Hand-over note: steering servo for radio-control buggies

The customer sells 1/8-scale radio-control buggies and spares online. They want a metal-gear steering servo of standard size, sold alone and fitted to new cars, 30,000 a year. Most returns today are stripped teeth, steering that wanders off centre, and water inside.

What it must do
- 15 kg·cm at stall on 6 V, held for seconds, with the linkage on a 20 mm horn; a third of that held for long.
- 60° in 0.18 s at 6 V without load; 90° of travel each way.
- No more than 1.5° of free play at the horn when new.
- Mud, dust and splashes, but no immersion.
- Survive a 1 m drop in its mailing box.
- Their workshop must be able to open a return, change gears and close it again.

What it must fit
- A 41 × 20.5 mm opening in a 2.5 mm plate, with fixings at 49.5 × 10 mm through 4.5 mm rubber grommets. The chassis floor is 28 mm below the plate's top face. The shaft may rise 18 mm above that face.
- Their horns: 25-tooth servo spline, 5.9 mm, with an M3 screw.
- The receiver: 4.8 to 6 V, 3 A at most, pulses of 0.5 to 2.5 ms at 50 Hz. The plug has three sockets at 2.54 mm for 0.64 mm square pins. The lead must be at least 300 mm long.
- 70 g at most, as the servo sits high in the car.

Price
It retails at about £22, so they want to pay no more than £7 ex works.

Our side
We are a small servo maker that moulds plastics and turns and hobs small gears. Our finest hob is module 0.3, and we can't grind or hone a bore under 3 mm after hardening.

The designer's answer:

Heights (z) are from the servo's underside. Lengths (x) are from the middle of the case, with the output at the negative end.

**1. Turn the horn's demand into shaft loads**
- 15 kg·cm is 1.47 N·m. On a 20 mm horn it pushes the shaft sideways with 1.47 / 0.020 = 74 N.
- 60° in 0.18 s is 56 rpm.

**2. Take the largest brushed motor that a 20 mm case allows**
- A 17 × 18 mm iron-core motor leaves 1.3 mm of wall beside it. It runs at 16,500 rpm and draws about 2.4 A at stall through lead and bridge, which gives 8 mN·m.
- A brushless motor would last longer, but it needs six switches instead of four, and rotor sensing. The £7 price rules it out.

**3. Find a ratio that gives both torque and speed**
- With 90% for each of four greased meshes, torque needs at least 1,470 / (8 × 0.9⁴) = 280:1. Speed allows at most 16,500 / 56 = 295:1.
- I choose 10:53, 11:51, 10:36 and 10:33, which make 292:1.
- Three meshes lose less, but would still need about 6.3:1 each. At module 0.5, a ten-tooth pinion would then drive a 32 mm wheel, too wide for the case.
- The first two meshes use our finest hob, module 0.3. A 62-tooth first wheel would be about 18.6 mm across and leave no useful walls, so it has 53.

| Shaft | Torque at motor stall | Speed at 56 rpm output |
|---|---|---|
| Motor | 8 mN·m | 16,350 rpm |
| Gear 1 | 38 mN·m | 3,080 rpm |
| Gear 2 | 0.16 N·m | 665 rpm |
| Gear 3 | 0.52 N·m | 185 rpm |
| Output | 1.53 N·m, 1.47 needed | 56 rpm |

**4. Fold the gear train over the motor**
- Four centre distances in a row add up to 38.5 mm, which can't fit between motor and output in a 40.5 mm case.
- Gears 1 and 3 therefore share a centre pin at x = 0.65. Gear 2 turns on a second pin at 9.8, almost above the motor shaft at 9.95.
- A tower on the gear deck bridges the motor pinion and holds the second pin. Gear 2 is shaped like a hat and sits over the tower.

**5. Put hard pinions against tough steel wheels**
- The output tooth carries 1,470 / 8.37 = 176 N over a 5 mm face. I estimate 260 MPa at its root. Brass yields at 310 MPa, so a knock of about 1.2 times stall would start to yield its teeth, and the flanks would bed in and wear. Stripped teeth are among the customer's main returns.
- Wheel 2 is loaded hardest: at stall its 0.16 N·m puts 21 N on the tips of teeth 1.2 mm wide and only 0.42 mm thick at the root, which makes about 330 MPa. Brass would yield there without any knock.
- The output wheel and wheels 2 and 3 are therefore 17-4PH stainless steel, aged to a yield of 1,000 MPa. Wheel 2 then yields at 1,000 / 330 = 3 times stall. The bearings don't stand as much, as the check below shows.
- This steel takes longer to cut than brass. It is bought aged and cut in that state, so no heat treatment moves the sizes afterwards. It is stainless because the spline stands outside the shaft's seal.
- Wheel 1 carries only 5 N on its teeth and stays brass.
- The two loaded meshes have 25° teeth, which are thicker at the root. Steel flanks hardly bed in, so run-out and centre error together may take up 0.03 / (2 × tan 25°) = 0.03 mm before these meshes bind; to be tested on the first moulded cases.
- Pinions 1 to 3 are case-hardened 16MnCr5. Their bores can't be finished after hardening, so they are reamed to 2.05 mm for 2 mm pins.
- Brass bushes spread the load of three pin ends into the plastic. The fourth, the most lightly loaded, sits straight in the tower.

**6. Hold the shaft on both sides of its wheel**
- The bearings are 9.5 mm apart. If horn and tooth forces pull opposite ways, the lower one carries 42 + 140 = 182 N.
- A 6 × 10 × 2.5 mm bearing has a static rating of 218 N. A 5 × 8 mm one bears about half as much.
- The lower bearing sits inside the gear's hub, on a hollow boss of the deck. The potentiometer shaft passes through the boss.

**7. Keep centre, and stop before the sensor does**
- A potentiometer geared to the output would add backlash to the reading. This one sits on the output axis, and an acetal key, tight in the gear and on the shaft's blade, joins them.
- The firmware stops at 90°, the hard stops at 95° and the potentiometer's track at about 105°.
- A 2 mm spring pin in the wheel meets lugs in the top cover with 1,470 / 5.9 = 250 N at stall.

**8. Mould the case in three storeys**
- Glass-filled nylon mouldings weigh about 15 g. Aluminium would double that, taking the servo over the 70 g limit. It would also need machining.
- A middle case with a deck lets gears go in from above, and motor and potentiometer from below.
- Tongues with 0.02 mm of play line up both covers, and so the bearings and pins.
- Four 2 × 30 mm screws pass through the bottom cover and middle case into the top cover.

**9. Seal joints that must open again**
- Sealant would have to be scraped off and laid again at every repair. Each seam has a 0.4 mm O-ring in a 0.3 mm groove, outside the screws.
- The shaft and each screw head have O-rings too. A soft grommet grips the lead.

**10. Let the motor carry the board**
- The board is soldered straight to the motor's terminals, which saves wires. A peg under the deck enters a hole in the motor's face, and so sets the angle of motor and board.
- The bridge is good for 4 A against 2.4 A. The firmware cuts back a long stall.
- Rests in the bottom cover stand 0.25 mm from board and motor, to catch them in a drop.
- Three thin wires run to the potentiometer. The lead is a three-wire 22 AWG ribbon, about 330 mm long.

**Making**
- Three case pieces: PA6-GF30, injection moulded with straight pulls and drafted walls.
- Grommet (TPE) and key (acetal): injection moulded.
- Wheel 1: brass C360, turned, reamed and hobbed, then pressed on its pinion.
- Wheels 2 and 3: aged 17-4PH bar, turned, reamed and hobbed, then pressed on their pinions.
- Pinions 1 to 3: turned, reamed, hobbed right through and hardened. The press stub is cut-down teeth, so the hob needs no run-out.
- Motor pinion: free-cutting steel, left soft to take the shaft's knurl.
- Output gear: aged 17-4PH bar, turned, tapped, hobbed and milled.
- Bushes: turned brass. Label: die-cut PET.
- Control board: FR4, populated and programmed.
- Bought: motor, potentiometer, bearings, dowel pins, spring pin, screws, O-rings, grease, wires, plug and contacts.

**Assembly**
1. Press the pinions into their wheels, the bushes into cover and deck, and the stop pin, key and lower bearing into the output gear.
2. Press on the motor pinion and glue the motor into its pocket, on its peg.
3. Fit the wired potentiometer at mid-travel, its screw half a turn slack.
4. Lower greased gear 1 0.45 mm off its axis and slide it under the tower's nose. Push in both pins.
5. Add gear 2, the output gear and gear 3, all greased, then the upper bearing and O-rings.
6. Fit the top cover, then tighten the potentiometer, which the gear has centred.
7. Lay in the lower O-ring. Thread the lead through its grommet. Solder the lead and potentiometer wires with the board beside the case, seat the board and solder the motor.
8. Seat the grommet, close the bottom, drive the four screws with their O-rings and apply the label. Crimp the contacts on the lead and latch them into the plug.

For service, take out the four screws and ease the top cover off its two pins. Gears 3, output and 2 lift off; gear 1 needs the centre pin pulled.

**Check against the brief**
- Stall torque: to be tested with a cold motor. 1.53 N·m is calculated for 1.47, a margin of 4% that rests on 90% for each mesh. Held for seconds, the sum predicts a miss: copper gains 0.4% resistance per kelvin, so about 11 K of warming uses up the margin, and 14 W in the winding bring that within seconds. The motor needs a winding with more stall torque, within the receiver's 3 A.
- A third held for long: to be tested for motor heat.
- Speed: to be tested. 16,500 / 292 = 56.5 rpm, or 0.177 s, which leaves under 2% for drag in the gears. That is 0.14 mN·m at the motor; measure the drag of gears and shaft seal, and choose the new winding to suit.
- Travel: met, 90° inside stops at 95°. The lugs' nylon is highly loaded under the pin; test a stall against them.
- Knocks, which strip teeth in today's returns: missed. The wheels bear about 3 times stall, but the lower bearing reaches its static rating at 218 / 182 = 1.2 times. How hard a car knocks the horn has to be measured, and the pins, bearings and stop lugs worked out for it; the model has them sized for stall only.
- Free play: about 1° estimated; to be tested, also after wear.
- Keeping centre: not shown. The potentiometer's drift with heat, shaking and wear has to be tested.
- Splashes: to be tested.
- Drop: to be tested.
- Repair: met for changing gears. How often the screws can be driven again into their formed threads is to be tested.
- Opening: the body is 40.5 × 20 mm, 0.25 mm clear a side. The grommet stands out 1.8 mm, so the servo tilts in lead first; to be tried in a 2.5 mm plate. A 3 mm plate would squeeze the grommet.
- Fixings: met, 4.5 mm holes at 49.5 × 10 mm. Depth below the plate's top face: met, 27.3 of 28 mm. Rise above it: 16.2 of 18 mm with the ears on the plate, so met if the rubber grommets lift them by no more than 1.8 mm.
- Spline, screw and plug: met, with 25 teeth on 5.9 mm, M3, and three sockets at 2.54 mm. Lead: met, about 330 mm for 300.
- Supply: about 2.4 A at stall, of 3 A allowed. Running on 4.8 V is to be tested. A plain reversal at full speed would briefly draw nearly twice that, so the firmware first shorts the motor through the bridge until it has slowed, and only then reverses it; to be tested. Pulses: to be tested with the firmware.
- Mass: to be weighed. Similar servos weigh about 58 g, but the pieces here add up to about 64 g with the lead.
- Price: not costed; parts and labour at 30,000 a year have to be added up against £7 before release. The brushed motor, moulded case and wire-free motor connection serve it; the three steel wheels work against it.

design.py (build123d, millimetres) builds the pieces and their assembly, and ends with product, the parts list, where each made piece names the folder of its shop programs. Its other words: bodies: what moves as one, the first standing still; joins: how the copies of a body hold; joints: a tree, each at 0 in the pose drawn; stops: copies that meet at the end of a range; couples: gears, screws, belts and cables; cables: drawn only; order: each copy with the way it comes from, and how far; show: about six seconds of the product at work; yearly: how many are made in a year; spec: the ratings, loads, sizes and flows of such a product; drives: what moves each axis; tools: tool points with their payload. Part 1 of 2:

FILE: design.py
"""Standard-size 15 kg cm steering servo: brushed motor, four metal spur meshes, potentiometer feedback."""
import functools
import math
from collections import namedtuple

from build123d import *


# Case
CASE_L, CASE_W, CORNER_R = 40.5, 20, 0.9
WALL, LOW_WALL, FLOOR, DRAFT, RIB_DRAFT = 1.2, 1.3, 1.1, 0.5, 0.7
SEAM_LOW, SEAM_HIGH = 6.5, 26.7
TONGUE_H, TONGUE_T, TONGUE_PLAY = 0.9, 0.85, 0.02  # tongues on the middle case locate both covers, and so keep bearings and pins in line
SEAM_CORD, GLAND_IN, GLAND_W, GLAND_H, GLAND_R = 0.4, 1.05, 0.5, 0.3, 1.4  # an O-ring in each face of the middle case, squeezed by a quarter
MIDDLE_WALL = GLAND_IN + TONGUE_T
SCREW_X, SCREW_Y, COLUMN_R = 17.75, 7.5, 2
SCREW_D, SCREW_L, SCREW_PILOT, SCREW_CLEAR = 2, 30, 1.7, 2.2
LEAD_IN, ROOT_R = 0.3, 0.25

# Roof
SHOULDER_Z, PANEL_Z, PANEL_W = 37.6, 38.4, 18.7
NOSE_X, NOSE_Z = -18, 36.8
SLOPE_X, SLOPE_Z = 2, 34.2
RAMP_X, RAMP_FOOT_X = 13.2, 17.6
GROOVE_W, BUMP_R, BUMP_BLEND, EDGE_R, BOSS_BLEND = 1.2, 2, 0.6, 0.25, 0.7
BOSS_FOOT_D, BOSS_D, BOSS_Z = 13.6, 12, 39.1
CROWN_D, CROWN_Z = 9.7, 39.3
LABEL_X, LABEL_L, LABEL_W, LABEL_R, LABEL_T, LABEL_SINK = 7.3, 10.4, 16, 0.5, 0.1, 0.25

# Ears: standard servo bay, opening 41 x 20.5, four holes for rubber grommets
EAR_SPAN, EAR_W, EAR_Z, EAR_T, EAR_R = 54.8, 18.5, 27.3, 2.5, 1.4
MOUNT_L, MOUNT_W, MOUNT_D, MOUNT_SLOT = 49.5, 10, 4.5, 2.5
SINK_D, SINK_SHIFT = 4.9, 0.35
EAR_RIB_W, EAR_RIB_H, EAR_RIB_L = 1, 1.3, 6.6

# Bottom cover
LEDGE_Z, LEDGE_R = 2.3, 2.25
BEVEL_H, BEVEL_W = 2, 1.1
LEAD_Z, NECK_W, NECK_H, NECK_L = 4.5, 6, 2.8, 1.3  # cable notch
GROMMET_LIP, GROMMET_FLANGE, GROMMET_TAIL = 0.7, 0.9, 0.9  # outside it stays low, so that the servo tilts into its bay in a plate of up to 2.5
GROMMET_SQUEEZE = 0.2  # a side: the notch squeezes the neck's wall by a fifth, so that it grips the lead

# Gears: involute, 292:1 in all
Gear = namedtuple("Gear", "module teeth shift angle backlash topping", defaults=[20, 0.02, 0])
MOTOR_CENTRES, SECOND_CENTRES, OUTPUT_CENTRES = 9.3, 9.15, 10.9


def involute(angle):
    return math.tan(angle) - angle


def mate(pinion, count, centres, backlash=0.02, topping=0):
    """The wheel of so many teeth, shifted to run with the pinion at these centres."""
    alpha, both = math.radians(pinion.angle), pinion.teeth + count
    working = math.acos(pinion.module * both / 2 * math.cos(alpha) / centres)
    shift = both * (involute(working) - involute(alpha)) / (2 * math.tan(alpha)) - pinion.shift
    return Gear(pinion.module, count, round(shift, 2), pinion.angle, backlash, topping)


def tip_d(gear):
    return gear.module * (gear.teeth + 2 + 2 * gear.shift) - gear.topping


PINION_TOPPING = 0.05  # off each pinion's tip diameter, so that its teeth end in a land
MOTOR_PINION, PINION_1 = Gear(0.3, 10, 0.5, topping=PINION_TOPPING), Gear(0.3, 11, 0.55, topping=PINION_TOPPING)
WHEEL_1, WHEEL_2 = mate(MOTOR_PINION, 53, MOTOR_CENTRES), mate(PINION_1, 51, SECOND_CENTRES)
# The two loaded meshes have stout 25 degree teeth, and all their backlash comes off the pinion; the wheels keep their teeth full.
PINION_2, PINION_3 = Gear(0.4, 10, 0.25, 25, 0.03, PINION_TOPPING), Gear(0.5, 10, 0.25, 25, 0.03, PINION_TOPPING)
WHEEL_3, OUTPUT_WHEEL = mate(PINION_2, 36, SECOND_CENTRES, 0), mate(PINION_3, 33, OUTPUT_CENTRES, 0, 0.16)
FACE_1, FACE_2, FACE_3, OUTPUT_FACE = 1.1, 1.2, 2.4, 5
BORE_1, BORE_2, BORE_3, STUB_TIGHT = 3.5, 4.2, 5.4, 0.02  # each wheel is pressed on a stub of cut-down pinion teeth; the steel ones hardly give, so the fit is light
HAT_D, HAT_ROOM_D, HAT_ROOF = 10.4, 8, 1.7
GEAR_GAP, GREASE_FILM, BREAK = 0.3, 0.03, 0.1
END_FLOAT = 0.1  # at each end of every gear, so that the case can't clamp it
PIN_D, CENTRE_PIN_L, SECOND_PIN_L = 2, 15, 8  # m6, pushed into H7 bushes; gear 3's 250 N at stall bend the centre pin by 500 MPa at most (fatigue limit 700)
PIN_BORE = 2.05
BUSH_D, BUSH_L, BUSH_PROUD, BUSH_TIGHT = 3.5, 1.9, 0.1, 0.03  # the bushes' knurl stands 0.1 proud and bites into the plastic; they are drawn plain
RING_TIGHT = 0.008  # the lower bearing is pressed into the loose gear, by its outer ring
JOURNAL_PLAY = 0.01  # the upper one slips on, so that no press force passes through balls
SEAT_PLAY = 0.02  # the rings that stand are a push fit in the plastic and are shut in by the cover

OUTPUT_X = -10.25
CENTRE_X = OUTPUT_X + OUTPUT_CENTRES
SECOND_X = CENTRE_X + SECOND_CENTRES
MOTOR_X = CENTRE_X + MOTOR_CENTRES

# Heights of the gear stack
DECK_Z, DECK_T = 24.2, 1.3
WHEEL_1_Z = DECK_Z + BUSH_PROUD + END_FLOAT
WHEEL_2_Z = WHEEL_1_Z + FACE_1 + GEAR_GAP
OUTPUT_Z = WHEEL_2_Z + FACE_2 + GEAR_GAP
OUTPUT_TOP = OUTPUT_Z + OUTPUT_FACE
WHEEL_3_Z = OUTPUT_TOP + GEAR_GAP
STACK_TOP = WHEEL_3_Z + FACE_3
PINION_2_Z = OUTPUT_TOP - HAT_ROOF
BUSH_Z = STACK_TOP + END_FLOAT
DECK_BUSH_Z, SECOND_PIN_Z = DECK_Z + BUSH_PROUD - BUSH_L, 28.7
TOWER_R, TOWER_NOSE_R, PINION_ROOM_D, PINION_ROOM_Z = 3.4, 1.5, 4.5, 26.6
SLIDE_IN = 0.45  # gear 1 is lowered this far off its axis, beside the output boss, and slid under the tower's nose
WHEEL_ROOM_D, WHEEL_NOTCH = tip_d(OUTPUT_WHEEL) + 0.4, 7.6  # walls, columns and tongues give way to the output wheel

# Output shaft: 25T servo spline, 90 degree V serrations on 5.9, with an M3 horn screw
SPLINE_TEETH, SPLINE_D, SPLINE_ROOT_D, SPLINE_FLOOR = 25, 5.9, 5.5, 0.2
SPLINE_Z, SPLINE_TOP, SPLINE_CHAMFER = 39.2, 43.5, 0.4
SHAFT_NECK_D, SHAFT_NECK_L = 5.3, 0.8  # the O-ring's groove, whose floor lies below the hob's run-out
HORN_SCREW_D, HORN_THREAD_L, HORN_DRILL_D, HORN_DRILL_L, HORN_SINK_D = 3, 6, 2.5, 7.5, 3.4
Bearing = namedtuple("Bearing", "bore outside width")
BEARING = Bearing(6, 10, 2.5)  # MR106, one each side of the wheel: up to 190 N on each at stall, against a static rating of 218 N
HUB_D, HUB_H = 12.6, 1.5  # under the wheel, round the lower bearing
HUB_Z, UPPER_BEARING_Z = OUTPUT_Z - HUB_H, STACK_TOP + GEAR_GAP
SPIGOT_TOP = HUB_Z + BEARING.width - 2 * END_FLOAT  # of the deck's boss, which carries the lower bearing
RING_LAND, RING_RELIEF = 0.45, 0.15  # a shoulder touches one ring only
SHAFT_CORD, SCREW_CORD, SHAFT_HOLE = 0.6, 0.5, 6.25  # O-rings against splashes, squeezed by a fifth
SEAL_MOUTH_D, SEAL_MOUTH_L = 6.7, 0.5  # a cone, wider than the ring, leads it into the cover's hole
STOP_PIN_D, STOP_PIN_L, STOP_PIN_WALL, STOP_PIN_SLOT, STOP_PIN_TAPER, STOP_HOLE_L = 2, 5, 0.4, 0.24, 0.45, 2.8  # spring pin, as fitted
STOP_R, TRAVEL, LUG_T, LUG_Y, LUG_SEAT, LUG_CORE_W, LUG_CORE_L = 5.9, 95, 3.2, 4.7, 0.35, 1.2, 2  # the lugs take 250 N at stall
POCKET_L, POCKET_W, POCKET_DEPTH, POCKET_R = 5.2, 3.5, 2.4, 1.1  # in the output gear, for the potentiometer's key
KEY_TIGHT, KEY_SLOT_L = 0.04, 3.3  # the acetal key is tight in the pocket and on the blade: no lost motion, and it gives to run-out

# Motor and potentiometer
MOTOR_D, MOTOR_L, MOTOR_Z, MOTOR_SHAFT_D, MOTOR_BOSS_D, MOTOR_BOSS_H, MOTOR_TAIL = 17, 18, 22, 1.5, 5, 1.2, 1.6
PEG_D, PEG_Y, PEG_L, PEG_PLAY = 1.5, 5.5, 1, 0.04  # a peg under the deck, in the hole of the motor's face, clocks motor and board and takes the torque
MOTOR_PINION_L, MOTOR_KNURL_D = 2.4, 1.58  # a soft steel pinion, its rim 0.5 thick, is pressed on the shaft's knurl, which is drawn plain at its crests
MOTOR_PINION_Z = WHEEL_1_Z + (FACE_1 - MOTOR_PINION_L) / 2
TERMINAL_Y, EARTH_X, TERMINAL_W, TERMINAL_T, TERMINAL_L, TERMINAL_PAD = 6, 4.6, 1.4, 0.3, 1.8, 0.2
POT_D, POT_H, POT_SHAFT_D, POT_BLADE, POT_EAR_X, POT_EAR_T = 12, 4.5, 3, 1.5, 8, 0.5
POT_Z = DECK_Z - DECK_T - POT_H - 0.2  # it seats on its ear alone
POT_LUG_X, POT_LUG_PITCH, POT_LUG_L = -3.5, 2.5, 2.5
POT_SCREW_D, POT_SCREW_L, POT_PILOT = 1.7, 4, 1.4
POT_PLAY = 0.25  # it floats in its seat until the output gear has centred it

# Board, its part side down
BOARD_T, BOARD_L, BOARD_W, TONGUE_W, TONGUE_LEAD_X, TONGUE_EARTH_X = 0.8, 28, 16.6, 7.4, -17.6, 16.5
BOARD_Z, BOARD_PLAY = MOTOR_Z - MOTOR_L - TERMINAL_PAD, 0.25  # its inner face, and the gap to its rests
BOARD_HOLE_D, TERMINAL_HOLE_D, LEAD_HOLE_D, POT_HOLE_D = 5.4, 1.6, 1, 0.7
LEAD_PADS = [(-14, y) for y in (-2.1, 0, 2.1)]  # ground, supply, signal
POT_PADS = [(x, 6.9) for x in (-12.5, -10.5, -8.5)]  # 3.3 V, wiper, ground
BULK_X, BULK_Y, BULK_PITCH, BULK_HOLE_D, BULK_ROOM_D, BULK_ROOM_Z = -2.2, 5.8, 2, 0.8, 5.8, 16  # the 100 uF capacitor, 5 x 11
BULK_PADS = [(BULK_X + side * BULK_PITCH / 2, BULK_Y) for side in (1, -1)]
MOTOR_PADS = [(MOTOR_X, TERMINAL_Y), (MOTOR_X, -TERMINAL_Y), (MOTOR_X + EARTH_X, 0)]

# Lead and plug: three sockets at 2.54 for 0.64 square pins
WIRE_D, WIRE_WEB, POT_WIRE_D = 1.4, 0.4, 0.8
PLUG_L, PLUG_W, PLUG_T, PLUG_PITCH, PLUG_HEEL = 14, 7.9, 2.6, 2.54, 4.5
PLUG_AT, PLUG_DROOP = (-5.2, -11.5, 12.2), 27
# The ribbon, about 330 long, is wound twice round the case for packing, tightest at the grommet:
# x, y, z of the red wire, and the ribbon's lean from upright
LEAD_TURNS = [(-25.7, -0.2, 6.9, 105), (-24.4, -1.6, 13.8, 130), (-22.3, -10.5, 14.2, 55), (-18.3, -12.9, 11.9, 15), (-11, -14.6, 10.9, 15), (-1, -15, 8.8, 15), (9.5, -14.5, 5.8, 15), (17, -13, 3.8, 15),
              (22.3, -9, 2.8, 10), (23.8, 0, 3.5, 5), (22.5, 9.3, 5.2, 5), (15, 12.5, 7, 5), (0, 12.5, 10, 5), (-15, 12.4, 13.2, 5), (-23, 9.2, 15.3, 10), (-26, 2, 16.7, 15),
              (-26, -5, 17.3, 20), (-24, -10.3, 17.1, 20), (-18.7, -14.2, 16.9, 20), (-11.5, -15.4, 15.9, 20), (-2, -15.6, 14.7, 20), (8.5, -15, 12.8, 20), (17, -13.3, 10.8, 20),
              (22, -10, 9.8, 15), (25, -5, 9.4, 5), (25.6, 1, 9.8, 0), (23, 9, 11.5, 0), (15, 12.5, 14, 5), (0, 12.3, 17.5, 5), (-15, 12.4, 21, 5), (-23, 9.4, 23.3, 10),
              (-26.5, 2.5, 24.6, 20), (-26, -4.5, 24.4, 25), (-23, -9.5, 22.4, 25), (-18.4, -11.4, 19.9, 10), (-12.5, -11.6, 16, 0)]

UP = (Align.CENTER, Align.CENTER, Align.MIN)
DOWN = (Align.CENTER, Align.CENTER, Align.MAX)
SCREWS = [(sx * SCREW_X, sy * SCREW_Y) for sx in (-1, 1) for sy in (-1, 1)]


def level(z):
    return Plane.XY.offset(z)


def outline(z, inset=0, corner=None):
    """The case's plan at height z."""
    with BuildSketch(level(z)) as plan:
        RectangleRounded(CASE_L - 2 * inset, CASE_W - 2 * inset, corner or max(CORNER_R - inset, 0.4))
    return plan.sketch


def discs(z, d, places):
    with BuildSketch(level(z)) as plan:
        with Locations(*places):
            Circle(d / 2)
    return plan.sketch


def patch(z, x0, x1, width, y=0):
    with BuildSketch(level(z)) as plan:
        with Locations(((x0 + x1) / 2, y)):
            Rectangle(x1 - x0, width)
    return plan.sketch


def section(points):
    """A closed outline of (x, z) points in the middle plane."""
    with BuildSketch(Plane.XZ) as side:
        with BuildLine():
            Polyline(*points, close=True)
        make_face()
    return side.sketch


def turned(points, x=0):
    """The solid of revolution of (radius, z) points about an upright axis at x."""
    with BuildPart() as body:
        revolve(section([(x + r, z) for r, z in points]), Axis((x, 0, 0), (0, 0, 1)))
    return body.part


def polar(r, angle):
    return r * math.cos(angle), r * math.sin(angle)


def teeth(gear, z):
    """The outline of an involute gear at height z, one tooth on +x."""
    alpha, pitch_r = math.radians(gear.angle), gear.module * gear.teeth / 2
    base_r, tip_r = pitch_r * math.cos(alpha), tip_d(gear) / 2
    foot_r, root_r = pitch_r + (gear.shift - 1) * gear.module, pitch_r + (gear.shift - 1.25) * gear.module
    thickness = gear.module * (math.pi / 2 + 2 * gear.shift * math.tan(alpha)) - gear.backlash

    def half(r):
        return thickness / (2 * pitch_r) + involute(alpha) - involute(math.acos(min(base_r / r, 1)))

    radii = [foot_r + (tip_r - foot_r) * k / 5 for k in range(6)]
    pitch = 2 * math.pi / gear.teeth
    with BuildSketch(level(z)) as plan:
        with BuildLine():
            for k in range(gear.teeth):
                a = k * pitch
                Spline(*[polar(r, a - half(r)) for r in radii])
                ThreePointArc(polar(tip_r, a - half(tip_r)), polar(tip_r, a), polar(tip_r, a + half(tip_r)))
                Spline(*[polar(r, a + half(r)) for r in reversed(radii)])
                ThreePointArc(polar(foot_r, a + half(foot_r)), polar(root_r, a + pitch / 2), polar(foot_r, a + pitch - half(foot_r)))
        make_face()
    return plan.sketch


def roof_z(x):
    """Height of the long slope at x."""
    return SHOULDER_Z - (x - SLOPE_X) * (SHOULDER_Z - SLOPE_Z) / (CASE_L / 2 - SLOPE_X)


def roofed(plan, sink=0):
    """The drafted prism over a plan, up to the roof's shoulder less sink."""
    end = CASE_L / 2
    with BuildPart() as body:
        extrude(plan, amount=PANEL_Z - SEAM_HIGH, taper=DRAFT)
        extrude(section([(-end, SEAM_HIGH), (end, SEAM_HIGH), (end, SLOPE_Z - sink), (SLOPE_X, SHOULDER_Z - sink), (NOSE_X, SHOULDER_Z - sink), (-end, NOSE_Z - sink)]),
                amount=CASE_W, both=True, mode=Mode.INTERSECT)
    return body.part


def roof_edges(body):
    """Where a roofed prism's walls meet its roof."""
    creases = [e for e in body.edges().filter_by(Axis.Y) if abs(e.center().X) < CASE_L / 2 - WALL - 0.5]
    return [e for e in body.edges() if e.bounding_box().min.Z > SLOPE_Z - 2 * WALL and e not in creases]


def shaft_panel():
    """The raised panel round the shaft, bevelled toward the near end."""
    foot, x0, x1 = NOSE_Z - 0.3, 0.3 - CASE_L / 2, CENTRE_X - GROOVE_W
    with BuildPart() as panel:
        with BuildSketch(level(foot)) as plan:
            with Locations(((x0 + x1) / 2, 0)):
                Rectangle(x1 - x0, PANEL_W + 0.2)
            fillet(plan.vertices().group_by(Axis.X)[0], 1)
        extrude(amount=PANEL_Z - foot, taper=3)
        extrude(section([(NOSE_X, PANEL_Z), (-CASE_L / 2, NOSE_Z - 0.1), (-CASE_L / 2, PANEL_Z)]), amount=CASE_W, both=True, mode=Mode.SUBTRACT)
        extrude(discs(foot, 2 * (BUMP_R + GROOVE_W), [(CENTRE_X, 0)]), amount=PANEL_Z - foot, mode=Mode.SUBTRACT)
        fillet(panel.edges().group_by(Axis.Z)[-1], EDGE_R)
    return panel.part


def label_panel():
    """The level panel that carries the label, with its ramp and the bump over the centre pin."""
    foot = SLOPE_Z - 0.5
    beyond = RAMP_FOOT_X + (RAMP_FOOT_X - RAMP_X) * (roof_z(RAMP_FOOT_X) - foot) / (PANEL_Z - roof_z(RAMP_FOOT_X))
    with BuildPart() as panel:
        with BuildSketch(level(foot)) as plan:
            with Locations(((CENTRE_X + CASE_L / 2) / 2, 0)):
                Rectangle(CASE_L / 2 - CENTRE_X, PANEL_W + 0.2)
            fillet(plan.vertices().group_by(Axis.X)[0], 1)
            with Locations((CENTRE_X, 0)):
                Circle(BUMP_R + 0.1)
            fillet([v for v in plan.vertices() if abs(v.X - CENTRE_X) < BREAK and abs(v.Y) < 2 * BUMP_R], BUMP_BLEND)
        extrude(amount=PANEL_Z - foot)
        draft(panel.faces().filter_by(Axis.Z, reverse=True), level(foot), 1.5)
        extrude(section([(RAMP_X, PANEL_Z), (beyond, foot), (CASE_L, foot), (CASE_L, PANEL_Z)]), amount=CASE_W, both=True, mode=Mode.SUBTRACT)
        fillet([e for e in panel.edges() if e.center().X > RAMP_X + 1 and e.center().Z > foot + 1], 0.6)
        fillet(panel.faces().sort_by(Axis.Z)[-1].edges(), EDGE_R)
    return panel.part


def shaft_boss():
    """A blended cone and a low crown round the shaft."""
    foot = PANEL_Z - 0.1
    with BuildPart() as boss:
        with BuildSketch(Plane.XZ.shift_origin((OUTPUT_X, 0, 0))) as side:
            with BuildLine():
                Polyline((0, foot), (BOSS_FOOT_D / 2, foot), (BOSS_FOOT_D / 2, PANEL_Z), (BOSS_D / 2, BOSS_Z), (CROWN_D / 2, BOSS_Z), (CROWN_D / 2 - 0.1, CROWN_Z), (0, CROWN_Z), close=True)
            make_face()
            fillet([v for v in side.vertices() if abs(v.X - BOSS_D / 2) < BREAK], BOSS_BLEND)
        revolve(axis=Axis((OUTPUT_X, 0, 0), (0, 0, 1)))
    return boss.part


def ears():
    with BuildPart() as plate:
        with BuildSketch(level(EAR_Z)):
            RectangleRounded(EAR_SPAN, EAR_W, EAR_R)
            with GridLocations(MOUNT_L, MOUNT_W, 2, 2):
                Circle(MOUNT_D / 2, mode=Mode.SUBTRACT)
            with GridLocations(EAR_SPAN, MOUNT_W, 2, 2):
                Rectangle(EAR_SPAN - MOUNT_L, MOUNT_SLOT, mode=Mode.SUBTRACT)
        extrude(amount=EAR_T, taper=DRAFT)
        with Locations((0, 0, EAR_Z + EAR_T)), GridLocations(MOUNT_L - 2 * SINK_SHIFT, MOUNT_W, 2, 2):
            Cone(SINK_D / 2 - 1, SINK_D / 2, 0.8, align=DOWN, mode=Mode.SUBTRACT)
        top, root = EAR_Z + EAR_T, CASE_L / 2 - 0.2
        extrude(section([(-root - EAR_RIB_L, top), (root + EAR_RIB_L, top), (root, top + EAR_RIB_H), (-root, top + EAR_RIB_H)]), amount=EAR_RIB_W / 2, both=True)
    return plate.part


@functools.cache
def top_cover_skin():
    with BuildPart() as skin:
        add(roofed(outline(SEAM_HIGH)))
        fillet(roof_edges(skin.part), EDGE_R)
        add(shaft_panel())
        add(label_panel())
        add(shaft_boss())
        add(ears())
        with BuildSketch(level(PANEL_Z)):
            with Locations((LABEL_X, 0)):
                RectangleRounded(LABEL_L + 0.4, LABEL_W + 0.4, LABEL_R)
        extrude(amount=-LABEL_SINK, mode=Mode.SUBTRACT)
    return skin.part


@functools.cache
def top_cover_room():
    """The gear room, with everything that stands in it left out."""
    ceiling, rib_z = PANEL_Z - WALL - 0.1, UPPER_BEARING_Z + 0.4
    seat_r, seat_top = (BEARING.outside + SEAT_PLAY) / 2, UPPER_BEARING_Z + BEARING.width + END_FLOAT
    mouth, hollow_w = seat_top + RING_RELIEF, PANEL_W - 2 * WALL
    stop_x, stop_y = polar(STOP_R, math.radians(180 - TRAVEL))
    lug_x, lug_z, lug_w = OUTPUT_X + stop_x + STOP_PIN_D / 2, OUTPUT_TOP + GEAR_GAP, CASE_W / 2 - LUG_Y
    with BuildPart() as room:
        add(roofed(outline(SEAM_HIGH, WALL), WALL))
        fillet(roof_edges(room.part), ROOT_R)
        extrude(patch(rib_z, NOSE_X + 0.8, CENTRE_X - BUMP_R - 2 * WALL, hollow_w), amount=ceiling - rib_z, taper=1)
        with BuildPart():  # under the label and its ramp
            extrude(patch(SLOPE_Z - WALL, SLOPE_X, RAMP_FOOT_X, hollow_w), amount=ceiling - 0.1 - SLOPE_Z + WALL, taper=1)
            extrude(section([(RAMP_X - 0.3, ceiling), (RAMP_FOOT_X + 0.2, SLOPE_Z - WALL), (CASE_L, SLOPE_Z - WALL), (CASE_L, ceiling)]), amount=CASE_W, both=True, mode=Mode.SUBTRACT)
        # Screw columns, bearing housing, bush bosses, ribs and the two stop lugs
        for plan, foot in [(discs(PANEL_Z, 2 * COLUMN_R + 0.2, SCREWS), SEAM_HIGH),
                           (discs(PANEL_Z, BEARING.outside + 2 * WALL + 0.1, [(OUTPUT_X, 0)]), UPPER_BEARING_Z),
                           (discs(PANEL_Z, BUSH_D + 2 * WALL, [(CENTRE_X, 0), (SECOND_X, 0)]), BUSH_Z + BUSH_PROUD),
                           (patch(PANEL_Z, -CASE_L / 2, SECOND_X, 1), rib_z),
                           *[(patch(PANEL_Z, x - 0.5, x + 0.5, CASE_W), rib_z) for x in (CENTRE_X, SECOND_X)],
                           *[(patch(PANEL_Z, lug_x - LUG_SEAT, lug_x + LUG_T, lug_w, side * (LUG_Y + lug_w / 2)), lug_z) for side in (-1, 1)]]:
            extrude(plan, amount=foot - PANEL_Z, taper=DRAFT, mode=Mode.SUBTRACT)
        for side in (-1, 1):  # each lug is hollowed to the stop pin's round, and cored
            extrude(discs(lug_z, STOP_PIN_D + 0.05, [(OUTPUT_X + stop_x, side * stop_y)]), amount=UPPER_BEARING_Z - lug_z, taper=DRAFT)
            core_x, core_y = lug_x + (LUG_T - LUG_CORE_W) / 2, side * (CASE_W / 2 - WALL - 0.1 - LUG_CORE_L / 2)
            extrude(patch(lug_z, core_x, core_x + LUG_CORE_W, LUG_CORE_L, core_y), amount=SHOULDER_Z - WALL - lug_z, taper=DRAFT)
        extrude(discs(SEAM_HIGH, WHEEL_ROOM_D, [(OUTPUT_X, 0)]), amount=lug_z - SEAM_HIGH, taper=DRAFT)
        # Bearing seat, and the hole in which the O-ring runs
        add(turned([(0, lug_z), (seat_r + LEAD_IN, lug_z), (seat_r + LEAD_IN, UPPER_BEARING_Z), (seat_r, UPPER_BEARING_Z + LEAD_IN), (seat_r, seat_top),
                    (seat_r - RING_LAND, seat_top), (seat_r - RING_LAND, mouth), (SEAL_MOUTH_D / 2, mouth), (SHAFT_HOLE / 2, mouth + SEAL_MOUTH_L),
                    (SHAFT_HOLE / 2, CROWN_Z), (0, CROWN_Z)], OUTPUT_X))
        r = (BUSH_D - BUSH_TIGHT) / 2
        for x in (CENTRE_X, SECOND_X):
            add(turned([(0, BUSH_Z), (r + 0.4, BUSH_Z), (r, BUSH_Z + 0.4), (r, BUSH_Z + BUSH_L), (0, BUSH_Z + BUSH_L)], x))
        extrude(discs(BUSH_Z, PIN_D + 2 * BREAK, [(CENTRE_X, 0)]), amount=DECK_BUSH_Z + CENTRE_PIN_L + END_FLOAT - BUSH_Z)
        for x, y in SCREWS:  # pilot holes, cored up to the roof
            with Locations((x, y, SEAM_HIGH)):
                Cone(SCREW_PILOT / 2, SCREW_PILOT / 2 - 0.08, min(roof_z(x), NOSE_Z) - WALL - SEAM_HIGH, align=UP)
                Cone(SCREW_D / 2 + 0.05, SCREW_PILOT / 2 - 0.05, 0.4, align=UP)
    return room.part


def make_top_cover():
    with BuildPart() as cover:
        add(top_cover_skin())
        add(top_cover_room(), mode=Mode.SUBTRACT)
    return cover.part


def seam_gland(z, way):
    """The groove for a seam's O-ring; it passes outside the screws."""
    with BuildPart() as gland:
        extrude(outline(z, GLAND_IN - GLAND_W, GLAND_R + GLAND_W), amount=way * GLAND_H)
        extrude(outline(z, GLAND_IN, GLAND_R), amount=way * GLAND_H, mode=Mode.SUBTRACT)
    return gland.part


def tongues(z, way, inset, gaps):
    """A rim with a lead-in, open at the screw columns and at the gaps, which are (x0, x1, width)."""
    land, clear = TONGUE_H - LEAD_IN, COLUMN_R + 0.4
    with BuildPart() as rim:
        extrude(outline(z, inset), amount=way * land, taper=DRAFT)
        extrude(outline(z + way * land, inset + 0.01), amount=way * LEAD_IN, taper=30)
        with BuildSketch(level(z)):
            with Locations(*SCREWS):
                Rectangle(2 * clear, 2 * clear)
            for x0, x1, width in gaps:
                with Locations(((x0 + x1) / 2, 0)):
                    Rectangle(x1 - x0, width)
        extrude(amount=way * TONGUE_H, mode=Mode.SUBTRACT)
    return rim.part


def screw_ways(z, way):
    """Each screw's way is cored from both ends."""
    with BuildPart() as ways:
        extrude(discs(z, SCREW_CLEAR + 0.1, SCREWS), amount=way * (SEAM_HIGH - SEAM_LOW) / 2, taper=DRAFT)
    return ways.part


@functools.cache
def middle_case_skin():
    """The outside, with the gear deck and what stands on it."""
    top, tower_top = SEAM_HIGH + TONGUE_H, PINION_2_Z - END_FLOAT
    r, shoulder, tip = (BEARING.bore - SEAT_PLAY) / 2, HUB_Z - END_FLOAT, tip_d(WHEEL_1)
    end, half = CASE_L / 2, WHEEL_NOTCH / 2
    with BuildPart() as skin:
        extrude(outline(SEAM_LOW), amount=SEAM_HIGH - SEAM_LOW, taper=DRAFT)
        add(tongues(SEAM_HIGH, 1, WALL + TONGUE_PLAY, [(OUTPUT_X - half, OUTPUT_X + half, CASE_W), (-end, OUTPUT_X, WHEEL_NOTCH), (CENTRE_X - 3, CENTRE_X + 3, CASE_W)]))
        add(tongues(SEAM_LOW, -1, GLAND_IN, [(MOTOR_X - 4, SCREW_X, CASE_W), (MOTOR_X, end, 5), (BULK_X - 2, BULK_X + 2, CASE_W), (-end, OUTPUT_X, NECK_W + 2 * GROMMET_LIP + 0.4)]))
        add(seam_gland(SEAM_HIGH, -1), mode=Mode.SUBTRACT)
        add(screw_ways(SEAM_HIGH, -1), mode=Mode.SUBTRACT)
        with BuildPart(mode=Mode.SUBTRACT) as well:  # for the first two gears
            extrude(outline(top, WALL + TONGUE_PLAY + TONGUE_T), amount=DECK_Z - top, taper=DRAFT)
            fillet(well.edges().group_by(Axis.Z)[0], ROOT_R)
            extrude(discs(DECK_Z, 2 * COLUMN_R + 0.1, SCREWS), amount=SEAM_HIGH - DECK_Z, taper=DRAFT, mode=Mode.SUBTRACT)
        # Output boss, and tower over the motor pinion; they and the walls are relieved for gear 1
        add(turned([(0, DECK_Z), (r + 1, DECK_Z), (r + 0.9, shoulder - 0.5), (r + RING_LAND, shoulder - 0.3), (r + RING_LAND, shoulder),
                    (r, shoulder), (r, SPIGOT_TOP - LEAD_IN), (r - 0.15, SPIGOT_TOP), (0, SPIGOT_TOP)], OUTPUT_X))
        add(turned([(0, DECK_Z), (TOWER_R, DECK_Z), (TOWER_R - 0.05, PINION_ROOM_Z + 1), (TOWER_R - 1, PINION_ROOM_Z + 2), (TOWER_R - 1.1, tower_top), (0, tower_top)], SECOND_X))
        extrude(discs(tower_top, tip + 0.6, [(CENTRE_X - 0.1, 0)]), amount=DECK_Z - tower_top, taper=DRAFT, mode=Mode.SUBTRACT)
        extrude(discs(tower_top, tip + 0.4, [(CENTRE_X - SLIDE_IN + 0.1, 0)]), amount=DECK_Z - tower_top, taper=DRAFT, mode=Mode.SUBTRACT)
        extrude(discs(DECK_Z, 2 * TOWER_NOSE_R + 0.04, [(SECOND_X, 0)]), amount=tower_top - DECK_Z, taper=DRAFT)
        for x, d, floor, mouth in ((CENTRE_X, BUSH_D - BUSH_TIGHT, DECK_BUSH_Z, DECK_Z), (SECOND_X, PIN_D, SECOND_PIN_Z, tower_top)):
            add(turned([(0, floor), (d / 2, floor), (d / 2, mouth - LEAD_IN), (d / 2 + 0.15, mouth), (0, mouth)], x), mode=Mode.SUBTRACT)
    return skin.part


@functools.cache
def middle_case_room():
    """What is cored from below: motor pocket, potentiometer seat and screw holes."""
    ceiling, mouth, cradle_z = DECK_Z - DECK_T, SEAM_LOW - TONGUE_H, 11
    pocket_r, pilot_r, ear_x = MOTOR_D / 2 + 0.07, MOTOR_BOSS_D / 2 + 0.02, OUTPUT_X + POT_EAR_X  # a glue line round the can, a push fit on its boss
    with BuildSketch(level(ceiling)) as cradle:  # the curved wall of the motor pocket
        with Locations((MOTOR_X, 0)):
            Circle(pocket_r + 1.3)
            Rectangle(12.6, CASE_W)
        with Locations((MOTOR_X - 5, 0)):
            Rectangle(CASE_W, CASE_W + 1, align=(Align.MIN, Align.CENTER), mode=Mode.SUBTRACT)
    with BuildPart() as room:
        extrude(outline(mouth, MIDDLE_WALL), amount=ceiling - mouth, taper=DRAFT)
        fillet(room.edges().group_by(Axis.Z)[-1], ROOT_R)
        for plan, foot in [(discs(ceiling, 2 * COLUMN_R + 0.4, SCREWS), SEAM_LOW), (cradle.sketch, cradle_z)]:
            extrude(plan, amount=foot - ceiling, taper=RIB_DRAFT, mode=Mode.SUBTRACT)
        extrude(discs(ceiling, 2 * pocket_r, [(MOTOR_X, 0)]), amount=SEAM_LOW - ceiling, taper=-DRAFT)
        extrude(discs(SEAM_LOW, BULK_ROOM_D, [(BULK_X, BULK_Y)]), amount=BULK_ROOM_Z - SEAM_LOW, taper=DRAFT)
        for plan, foot in [(discs(ceiling, MOTOR_BOSS_D + 3, [(MOTOR_X, 0)]), MOTOR_Z),
                           (discs(ceiling, PEG_D + 1, [(MOTOR_X, PEG_Y)]), MOTOR_Z),
                           (discs(ceiling, BUSH_D + 2 * WALL, [(CENTRE_X, 0)]), MOTOR_Z),
                           (patch(ceiling, CENTRE_X, CASE_L / 2, WALL), MOTOR_Z),
                           (patch(ceiling, MOTOR_X - WALL / 2, MOTOR_X + WALL / 2, CASE_W), MOTOR_Z),
                           (discs(ceiling, POT_D + 2.2, [(OUTPUT_X, 0)]), POT_Z + 1.6),
                           (patch(ceiling, ear_x - POT_SCREW_D, CENTRE_X, 2 * POT_SCREW_D), POT_Z + POT_EAR_T)]:
            extrude(plan, amount=foot - ceiling, taper=RIB_DRAFT, mode=Mode.SUBTRACT)
        with Locations((0, PEG_Y)):
            add(turned([(0, MOTOR_Z), (PEG_D / 2, MOTOR_Z), (PEG_D / 2, MOTOR_Z - PEG_L + LEAD_IN), (PEG_D / 2 - LEAD_IN, MOTOR_Z - PEG_L), (0, MOTOR_Z - PEG_L)], MOTOR_X), mode=Mode.SUBTRACT)
        r, shaft_r = (POT_D + POT_PLAY) / 2, (POT_SHAFT_D + POT_PLAY) / 2
        add(turned([(0, POT_Z + 1.6), (r + 0.2, POT_Z + 1.6), (r + 0.03, POT_Z + 1.6 + LEAD_IN), (r, ceiling), (shaft_r + 0.1 + LEAD_IN, ceiling),
                    (shaft_r + 0.1, ceiling + LEAD_IN), (shaft_r, SPIGOT_TOP - 1), (shaft_r, SPIGOT_TOP), (0, SPIGOT_TOP)], OUTPUT_X))
        add(turned([(0, MOTOR_Z), (pilot_r + LEAD_IN, MOTOR_Z), (pilot_r, MOTOR_Z + LEAD_IN), (pilot_r, MOTOR_Z + MOTOR_BOSS_H + 0.1),
                    (PINION_ROOM_D / 2, MOTOR_Z + MOTOR_BOSS_H + 0.1), (PINION_ROOM_D / 2 - 0.05, PINION_ROOM_Z), (0, PINION_ROOM_Z)], MOTOR_X))
        with Locations((ear_x, 0, POT_Z + POT_EAR_T)):
            Cone(POT_PILOT / 2, POT_PILOT / 2 - 0.04, POT_SCREW_L + 0.2, align=UP)
        add(seam_gland(SEAM_LOW, 1))
        add(screw_ways(SEAM_LOW, 1))
    return room.part


def make_middle_case():
    with BuildPart() as case:
        add(middle_case_skin())
        add(middle_case_room(), mode=Mode.SUBTRACT)
    return case.part


def corner_notches(z, radius):
    """The four open corners in which the screw heads stand."""
    with BuildSketch(level(z)) as plan:
        with GridLocations(2 * (SCREW_X + 5), 2 * (SCREW_Y + 5), 2, 2):
            RectangleRounded(10 + 2 * radius, 10 + 2 * radius, radius)
    return plan.sketch


@functools.cache
def bottom_cover_skin():
    with BuildPart() as skin:
        extrude(outline(SEAM_LOW), amount=-SEAM_LOW, taper=DRAFT)
        loft([outline(0, BEVEL_W), outline(BEVEL_H, -0.05), outline(SEAM_LOW, -0.05)], ruled=True, mode=Mode.INTERSECT)
        extrude(corner_notches(0, LEDGE_R + 0.1), amount=LEDGE_Z, taper=2, mode=Mode.SUBTRACT)
        extrude(discs(LEDGE_Z, SCREW_D + 2 * SCREW_CORD + 0.2, SCREWS), amount=0.8 * SCREW_CORD, mode=Mode.SUBTRACT)  # O-ring seats
    return skin.part


@functools.cache
def bottom_cover_room():
    """The room for the board, the screw holes and the cable notch."""
    seat, motor_end = LEDGE_Z + 0.8 * SCREW_CORD, MOTOR_Z - MOTOR_L - MOTOR_TAIL
    with BuildPart() as room:
        extrude(outline(SEAM_LOW, LOW_WALL), amount=FLOOR - SEAM_LOW, taper=DRAFT)
        fillet(room.edges().group_by(Axis.Z)[0], ROOT_R)
        extrude(outline(SEAM_LOW, GLAND_IN - TONGUE_PLAY), amount=-TONGUE_H - 0.1, taper=DRAFT)
        extrude(corner_notches(FLOOR, LEDGE_R + 0.1 + FLOOR), amount=LEDGE_Z + 0.1, taper=1, mode=Mode.SUBTRACT)
        extrude(discs(FLOOR, 2 * COLUMN_R + 0.3, SCREWS), amount=SEAM_LOW - FLOOR, taper=DRAFT, mode=Mode.SUBTRACT)
        with BuildSketch(level(FLOOR)):  # rests that catch the board's edges and the motor in a knock
            with Locations((-5, 0)), GridLocations(1, CASE_W - 2, 1, 2):
                Rectangle(1, 2.6)
        extrude(amount=BOARD_Z - BOARD_T - BOARD_PLAY - FLOOR, taper=1, mode=Mode.SUBTRACT)
        extrude(patch(FLOOR, MOTOR_X - 0.4, MOTOR_X + 0.4, MOTOR_BOSS_D - 1), amount=motor_end - BOARD_PLAY - FLOOR, taper=1, mode=Mode.SUBTRACT)
        with Locations(*[(x, y, seat) for x, y in SCREWS]):
            Cone(SCREW_CLEAR / 2, SCREW_CLEAR / 2 + 0.05, SEAM_LOW - seat, align=UP)
        extrude(patch(SEAM_LOW, -CASE_L / 2 - 1, LOW_WALL - CASE_L / 2 + 0.5, NECK_W + 0.04), amount=LEAD_Z - NECK_H / 2 - SEAM_LOW, taper=DRAFT)
    return room.part


def make_bottom_cover():
    with BuildPart() as cover:
        add(bottom_cover_skin())
        add(bottom_cover_room(), mode=Mode.SUBTRACT)
    return cover.part


def grommet_skin():
    """Along x from the case's outer wall, which lies at x = 0; the seam's O-ring passes over its neck."""
    sill, seam, flange_w = -NECK_H / 2, SEAM_LOW - LEAD_Z, NECK_W + 2 * GROMMET_LIP
    with BuildPart() as skin:
        with BuildSketch(Plane.YZ):
            with Locations((0, (sill + seam) / 2)):
                Rectangle(NECK_W + 2 * GROMMET_SQUEEZE, seam - sill + 2 * GROMMET_SQUEEZE)
        extrude(amount=NECK_L)
        for x, way, top in ((0, -1, NECK_H / 2), (NECK_L, 1, seam)):
            with BuildSketch(Plane.YZ.offset(x)):
                with Locations((0, (sill - GROMMET_LIP + top) / 2)):
                    RectangleRounded(flange_w, top - sill + GROMMET_LIP, 0.6)
            extrude(amount=way * GROMMET_FLANGE)
        with BuildSketch(Plane.YZ.offset(-GROMMET_FLANGE)):
            RectangleRounded(NECK_W, NECK_H, 1.2)
        extrude(amount=-GROMMET_TAIL, taper=10)
    return skin.part


def ribbon_way(x, length):
    """The ribbon's own section: three wires and the webs between them."""
    with BuildPart() as way:
        with BuildSketch(Plane.YZ.offset(x)):
            Rectangle(2 * WIRE_D, WIRE_WEB)
            with GridLocations(WIRE_D, 1, 3, 1):
                Circle(WIRE_D / 2)
        extrude(amount=length)
    return way.part


def make_grommet():
    with BuildPart() as grommet:
        add(grommet_skin())
        add(ribbon_way(-5, 10), mode=Mode.SUBTRACT)
    return grommet.part


def make_label():
    with BuildPart() as label:
        with BuildSketch():
            RectangleRounded(LABEL_L, LABEL_W, LABEL_R)
        extrude(amount=LABEL_T)
    return label.part


# Turned blanks, as (radius, z) from the bottom of the bore round the outside
def ring_profile(bore, outside, length, edge=BREAK):
    r, big = bore / 2, outside / 2
    return [(r, edge), (r + edge, 0), (big - edge, 0), (big, edge), (big, length - edge), (big - edge, length), (r + edge, length), (r, length - edge)]


def pinion_profile(gear, wheel_bore, stub, length, edge=LEAD_IN):
    """The stub lies at z = 0; the wheel stops on the ends of the full teeth."""
    r, stub_r, big = PIN_BORE / 2, (wheel_bore + STUB_TIGHT) / 2, tip_d(gear) / 2
    return [(r + edge, 0), (stub_r - 0.1, 0), (stub_r, LEAD_IN), (stub_r, stub), (big, stub), (big, length - BREAK), (big - BREAK, length),
            (r + edge, length), (r, length - edge), (r, edge)]


MOTOR_PINION_BLANK = ring_profile(MOTOR_SHAFT_D, tip_d(MOTOR_PINION), MOTOR_PINION_L, 0.2)
PINION_1_L, PINION_2_L, PINION_3_L = OUTPUT_Z - GREASE_FILM - WHEEL_1_Z, STACK_TOP - PINION_2_Z, STACK_TOP - OUTPUT_Z
PINION_1_BLANK = pinion_profile(PINION_1, BORE_1, FACE_1, PINION_1_L, 0.2)
PINION_2_BLANK = pinion_profile(PINION_2, BORE_2, HAT_ROOF, PINION_2_L)
PINION_3_BLANK = pinion_profile(PINION_3, BORE_3, FACE_3, PINION_3_L)
WHEEL_1_BLANK = ring_profile(BORE_1, tip_d(WHEEL_1), FACE_1)
WHEEL_3_BLANK = ring_profile(BORE_3, tip_d(WHEEL_3), FACE_3)
HAT_H = OUTPUT_TOP - WHEEL_2_Z
WHEEL_2_BLANK = [(BORE_2 / 2, HAT_H - HAT_ROOF), (HAT_ROOM_D / 2, HAT_H - HAT_ROOF), (HAT_ROOM_D / 2, 0), (tip_d(WHEEL_2) / 2, 0), (tip_d(WHEEL_2) / 2, FACE_2),
                 (HAT_D / 2, FACE_2), (HAT_D / 2, HAT_H - 0.4), (HAT_D / 2 - 0.4, HAT_H), (BORE_2 / 2 + BREAK, HAT_H), (BORE_2 / 2, HAT_H - BREAK)]
BUSH_BLANK = ring_profile(PIN_D, BUSH_D, BUSH_L, 0.25)
OUTPUT_L, RIM_TOP, COLLAR_TOP, NECK_TOP = (z - HUB_Z for z in (SPLINE_TOP, OUTPUT_TOP, UPPER_BEARING_Z, SPLINE_Z))
JOURNAL_TOP = NECK_TOP - SHAFT_NECK_L
RECESS = BEARING.width + RING_RELIEF
SEAT_R, JOURNAL_R, RIM_R = (BEARING.outside - RING_TIGHT) / 2, (BEARING.bore - JOURNAL_PLAY) / 2, tip_d(OUTPUT_WHEEL) / 2
COLLAR_R, RIM_EDGE = BEARING.bore / 2 + 0.3, 0.15
OUTPUT_INSIDE = [(0, RECESS), (SEAT_R - RING_LAND, RECESS), (SEAT_R - RING_LAND, BEARING.width), (SEAT_R, BEARING.width), (SEAT_R, LEAD_IN), (SEAT_R + LEAD_IN, 0)]
OUTPUT_HUB = [(HUB_D / 2 - RIM_EDGE, 0), (HUB_D / 2, RIM_EDGE), (HUB_D / 2, HUB_H), (RIM_R - RIM_EDGE, HUB_H), (RIM_R, HUB_H + RIM_EDGE)]
OUTPUT_OUTSIDE = [(RIM_R, RIM_TOP - RIM_EDGE), (RIM_R - RIM_EDGE, RIM_TOP), (COLLAR_R, RIM_TOP), (COLLAR_R, COLLAR_TOP),
                  (JOURNAL_R, COLLAR_TOP), (JOURNAL_R, JOURNAL_TOP - LEAD_IN), (SPLINE_D / 2, JOURNAL_TOP)]
SPLINE_BLANK = [(SHAFT_NECK_D / 2, JOURNAL_TOP), (SHAFT_NECK_D / 2, NECK_TOP), (SPLINE_D / 2, NECK_TOP), (SPLINE_D / 2, OUTPUT_L - SPLINE_CHAMFER), (SPLINE_D / 2 - SPLINE_CHAMFER, OUTPUT_L)]


def hobbed(blank, gear):
    """A turned blank with the teeth cut right through."""
    with BuildPart() as piece:
        add(turned([(r + 0.01 * (abs(2 * r - tip_d(gear)) < 1e-6), z) for r, z in blank]))
        extrude(teeth(gear, -1), amount=OUTPUT_L + 2, mode=Mode.INTERSECT)
    return piece.part


def make_motor_pinion():
    return hobbed(MOTOR_PINION_BLANK, MOTOR_PINION)


def make_first_wheel():
    return hobbed(WHEEL_1_BLANK, WHEEL_1)


def make_first_pinion():
    return hobbed(PINION_1_BLANK, PINION_1)


def make_second_wheel():
    return hobbed(WHEEL_2_BLANK, WHEEL_2)


def make_second_pinion():
    return hobbed(PINION_2_BLANK, PINION_2)


def make_third_wheel():
    return hobbed(WHEEL_3_BLANK, WHEEL_3)


def make_third_pinion():
    return hobbed(PINION_3_BLANK, PINION_3)


def make_output_gear():
    thread_r, drill_r, deep = HORN_SCREW_D / 2, HORN_DRILL_D / 2, (SPLINE_D - SPLINE_ROOT_D) / 2 + 0.02
    horn_hole = [(HORN_SINK_D / 2, OUTPUT_L), (thread_r, OUTPUT_L - HORN_SINK_D / 2 + thread_r), (thread_r, OUTPUT_L - HORN_THREAD_L), (drill_r, OUTPUT_L - HORN_THREAD_L),
                 (drill_r, OUTPUT_L - HORN_DRILL_L), (0, OUTPUT_L - HORN_DRILL_L - drill_r / math.tan(math.radians(59)))]
    with BuildPart() as gear:
        add(hobbed(OUTPUT_INSIDE + OUTPUT_HUB + OUTPUT_OUTSIDE + SPLINE_BLANK + horn_hole, OUTPUT_WHEEL))
        with BuildSketch(level(NECK_TOP)):  # the serrations
            with PolarLocations(SPLINE_ROOT_D / 2, SPLINE_TEETH):
                Polygon((0, -SPLINE_FLOOR / 2), (deep, -SPLINE_FLOOR / 2 - deep), (deep, SPLINE_FLOOR / 2 + deep), (0, SPLINE_FLOOR / 2), align=None)
        extrude(amount=OUTPUT_L - NECK_TOP, mode=Mode.SUBTRACT)
        with BuildSketch(level(RECESS)):
            RectangleRounded(POCKET_L, POCKET_W, POCKET_R)
        extrude(amount=POCKET_DEPTH, mode=Mode.SUBTRACT)
        extrude(discs(RIM_TOP, STOP_PIN_D, [(-STOP_R, 0)]), amount=-STOP_HOLE_L, mode=Mode.SUBTRACT)
    return gear.part


def key_skin():
    with BuildPart() as skin:
        with BuildSketch():
            RectangleRounded(POCKET_L + KEY_TIGHT, POCKET_W + KEY_TIGHT, POCKET_R + KEY_TIGHT / 2)
        extrude(amount=POCKET_DEPTH)
        chamfer(skin.edges().group_by(Axis.Z)[-1], LEAD_IN)
    return skin.part


def make_potentiometer_key():
    with BuildPart() as key:
        add(key_skin())
        with BuildSketch():
            RectangleRounded(KEY_SLOT_L, POT_BLADE - KEY_TIGHT, 0.2)
        extrude(amount=POCKET_DEPTH, mode=Mode.SUBTRACT)
        chamfer(key.faces().sort_by(Axis.Z)[0].inner_wires()[0].edges(), LEAD_IN)
    return key.part


def make_pin_bush():
    return turned(BUSH_BLANK)


def board_outline():
    """Corners of the board, seen from above."""
    x, y, t = BOARD_L / 2, BOARD_W / 2, TONGUE_W / 2
    half = [(TONGUE_LEAD_X, t), (-x - 0.6, t), (-x, t + 0.6), (-x, y), (x, y), (x, t + 0.6), (x + 0.6, t), (TONGUE_EARTH_X, t)]
    return half + [(px, -py) for px, py in reversed(half)]


def make_control_board():
    """Part side up; it is fitted turned over about x."""
    with BuildPart() as board:
        with BuildSketch():
            Polygon(*reversed(board_outline()), align=None)
            for d, places in ((BOARD_HOLE_D, [(MOTOR_X, 0)]), (TERMINAL_HOLE_D, MOTOR_PADS), (LEAD_HOLE_D, LEAD_PADS), (POT_HOLE_D, POT_PADS), (BULK_HOLE_D, BULK_PADS)):
                with Locations(*[(x, -y) for x, y in places]):
                    Circle(d / 2, mode=Mode.SUBTRACT)
        extrude(amount=BOARD_T)
    return board.part

# Bought parts
def make_motor():
    r, boss_r, hole_r = MOTOR_D / 2, MOTOR_BOSS_D / 2, MOTOR_SHAFT_D / 2 + 0.02
    with BuildPart() as motor:
        add(turned([(0, 1 - MOTOR_L), (hole_r, 1 - MOTOR_L), (hole_r, MOTOR_BOSS_H), (boss_r - 0.3, MOTOR_BOSS_H), (boss_r, MOTOR_BOSS_H - 0.3), (boss_r, 0), (r - 0.5, 0), (r, -0.5),
                    (r, -MOTOR_L), (boss_r, -MOTOR_L), (boss_r, 0.4 - MOTOR_L - MOTOR_TAIL), (boss_r - 0.4, -MOTOR_L - MOTOR_TAIL), (0, -MOTOR_L - MOTOR_TAIL)]))
        extrude(discs(0, PEG_D + PEG_PLAY, [(0, PEG_Y)]), amount=-PEG_L - 0.5, mode=Mode.SUBTRACT)
        places = [(x - MOTOR_X, y) for x, y in MOTOR_PADS]
        extrude(discs(-MOTOR_L, 3, places), amount=-TERMINAL_PAD)
        with Locations(*[(x, y, -MOTOR_L) for x, y in places]):
            Box(TERMINAL_W, TERMINAL_T, TERMINAL_L, align=DOWN)
    return motor.part


def pin(d, length):
    edge = 0.1 * d
    return turned([(0, 0), (d / 2 - edge, 0), (d / 2, edge), (d / 2, length - edge), (d / 2 - edge, length), (0, length)])


def make_motor_shaft():
    r, top = MOTOR_SHAFT_D / 2, MOTOR_PINION_Z + MOTOR_PINION_L - MOTOR_Z
    knurl_r, foot = MOTOR_KNURL_D / 2, top - MOTOR_PINION_L
    return turned([(0, 1.05 - MOTOR_L), (r, 1.05 - MOTOR_L), (r, foot), (knurl_r, foot), (knurl_r, top - LEAD_IN), (r - 0.1, top), (0, top)])


def make_potentiometer():
    with BuildPart() as pot:
        add(turned([(0, 0), (POT_D / 2, 0), (POT_D / 2, POT_H - LEAD_IN), (POT_D / 2 - LEAD_IN, POT_H), (POT_SHAFT_D / 2 + 0.02, POT_H), (POT_SHAFT_D / 2 + 0.02, 1), (0, 1)]))
        with BuildSketch():
            with Locations((POT_EAR_X - 1.5, 0)):
                SlotCenterToCenter(3, 3.8)
            with Locations((POT_EAR_X, 0)):
                Circle(POT_SCREW_D / 2 + 0.1, mode=Mode.SUBTRACT)
        extrude(amount=POT_EAR_T)
        with Locations((POT_LUG_X, 0)), GridLocations(1, POT_LUG_PITCH, 1, 3):
            Box(0.3, 1, POT_LUG_L, align=DOWN)
    return pot.part


def make_potentiometer_shaft():
    root, top = HUB_Z + RECESS - 0.4 - POT_Z, HUB_Z + RECESS + POCKET_DEPTH - 0.4 - POT_Z
    with BuildPart() as shaft:
        add(turned([(0, 1.05), (POT_SHAFT_D / 2, 1.05), (POT_SHAFT_D / 2, top - LEAD_IN), (POT_SHAFT_D / 2 - LEAD_IN, top), (0, top)]))
        with Locations((0, 0, root)), GridLocations(1, POT_BLADE + 2, 1, 2):
            Box(2 * POT_SHAFT_D, 2, top, align=UP, mode=Mode.SUBTRACT)
        chamfer(shaft.edges().filter_by(Axis.X).group_by(Axis.Z)[-1], 0.2)
    return shaft.part


def make_bearing_inner_ring():
    return turned(ring_profile(BEARING.bore, BEARING.bore + 2 * RING_LAND + 0.1, BEARING.width))


def make_bearing_outer_ring():
    # Balls and cage are drawn as a plain band of this ring
    r, land, big, w = BEARING.bore / 2 + RING_LAND + 0.08, BEARING.outside / 2 - RING_LAND - 0.05, BEARING.outside / 2, BEARING.width
    return turned([(r, 0.15), (land, 0.15), (land, 0), (big - BREAK, 0), (big, BREAK), (big, w - BREAK), (big - BREAK, w), (land, w), (land, w - 0.15), (r, w - 0.15)])


def make_centre_pin():
    return pin(PIN_D, CENTRE_PIN_L)


def make_second_pin():
    return pin(PIN_D, SECOND_PIN_L)


def make_stop_pin():
    with BuildPart() as stop:
        Cylinder(STOP_PIN_D / 2, STOP_PIN_L, align=UP)
        chamfer(stop.edges().filter_by(GeomType.CIRCLE), STOP_PIN_TAPER, STOP_PIN_WALL / 2)
        with BuildSketch():  # the slot lies in the line of the load
            Circle(STOP_PIN_D / 2 - STOP_PIN_WALL)
            Rectangle(STOP_PIN_SLOT, STOP_PIN_D, align=(Align.CENTER, Align.MAX))
        extrude(amount=STOP_PIN_L, mode=Mode.SUBTRACT)
    return stop.part


def o_ring(bore, cord):
    with BuildPart() as ring:
        Torus((bore + cord) / 2, cord / 2)
    return ring.part


def make_shaft_seal():
    return o_ring(SHAFT_NECK_D, SHAFT_CORD)


def make_screw_seal():
    return o_ring(SCREW_D, SCREW_CORD)


def make_seam_seal():
    """As it lies stretched in its groove."""
    with BuildPart() as ring:
        path = outline(0, GLAND_IN - SEAM_CORD / 2, GLAND_R + SEAM_CORD / 2).wire()
        with BuildSketch(Plane(path @ 0, z_dir=path % 0)):
            Circle(SEAM_CORD / 2)
        sweep(path=path)
    return ring.part


def tapping_screw(d, length):
    head_r, head_h = 0.95 * d, 0.83 * d
    with BuildPart() as screw:
        with BuildSketch(Plane.XZ):
            with BuildLine():
                Polyline((0.65 * d, head_h), (0, head_h), (0, -length), (0.1 * d, -length), (d / 2, 0.8 * d - length), (d / 2, 0), (head_r, 0), (head_r, 0.5 * head_h))
                TangentArc((head_r, 0.5 * head_h), (0.65 * d, head_h), tangent=(0, 1))
            make_face()
        revolve(axis=Axis.Z)
        with BuildSketch(level(head_h)):  # cross recess
            Rectangle(1.1 * d, 0.3 * d)
            Rectangle(0.3 * d, 1.1 * d)
        extrude(amount=-0.6 * head_h, taper=8, mode=Mode.SUBTRACT)
    return screw.part


def make_case_screw():
    return tapping_screw(SCREW_D, SCREW_L)


def make_potentiometer_screw():
    return tapping_screw(POT_SCREW_D, POT_SCREW_L)


def make_plug_housing():
    """Along x from the wire end; the latches lie on top."""
    with BuildPart() as plug:
        with BuildSketch(Plane.YZ):
            Rectangle(PLUG_W, PLUG_T)
        extrude(amount=PLUG_HEEL)
        with BuildSketch(Plane.YZ.offset(PLUG_HEEL)) as nose:
            Rectangle(PLUG_W - 0.3, PLUG_T)
            chamfer(nose.vertices().group_by(Axis.Y)[-1], 0.4)
        extrude(amount=PLUG_L - PLUG_HEEL)
        for length, size in ((PLUG_L - 0.8, (1.9, 1.7)), (PLUG_L, (1.1, 1.1))):
            with BuildSketch(Plane.YZ):
                with GridLocations(PLUG_PITCH, 1, 3, 1):
                    Rectangle(*size)
            extrude(amount=length, mode=Mode.SUBTRACT)
        with BuildSketch(level(PLUG_T / 2)):  # a window round each latch
            with Locations((7.2, 0)), GridLocations(1, PLUG_PITCH, 1, 3):
                Rectangle(5, 1.8)
            with Locations((6.4, 0)), GridLocations(1, PLUG_PITCH, 1, 3):
                Rectangle(3.4, 1.2, mode=Mode.SUBTRACT)
        extrude(amount=-0.5, mode=Mode.SUBTRACT)
    return plug.part


def make_plug_contact():
    with BuildPart() as contact:
        with BuildSketch(Plane.YZ.offset(8.2)):  # socket
            Rectangle(1.8, 1.6)
            Rectangle(0.7, 0.7, mode=Mode.SUBTRACT)
        extrude(amount=PLUG_L - 0.8 - 8.2)
        with BuildSketch(Plane.YZ.offset(2)):  # crimp barrel
            Circle(0.8)
        extrude(amount=8.2 - 2)
    return contact.part


def facing(gear):
    """The turn that puts a tooth gap toward -x, for the mate's tooth."""
    return 180 - 180 / gear.teeth


def at(x, z, turn=0):
    return Location((x, 0, z), (0, 0, turn))


OVER = Rotation(180, 0, 0)
PLUG_PLACE = Location(PLUG_AT) * Rotation(0, PLUG_DROOP, 0) * Rotation(90, 0, 0)
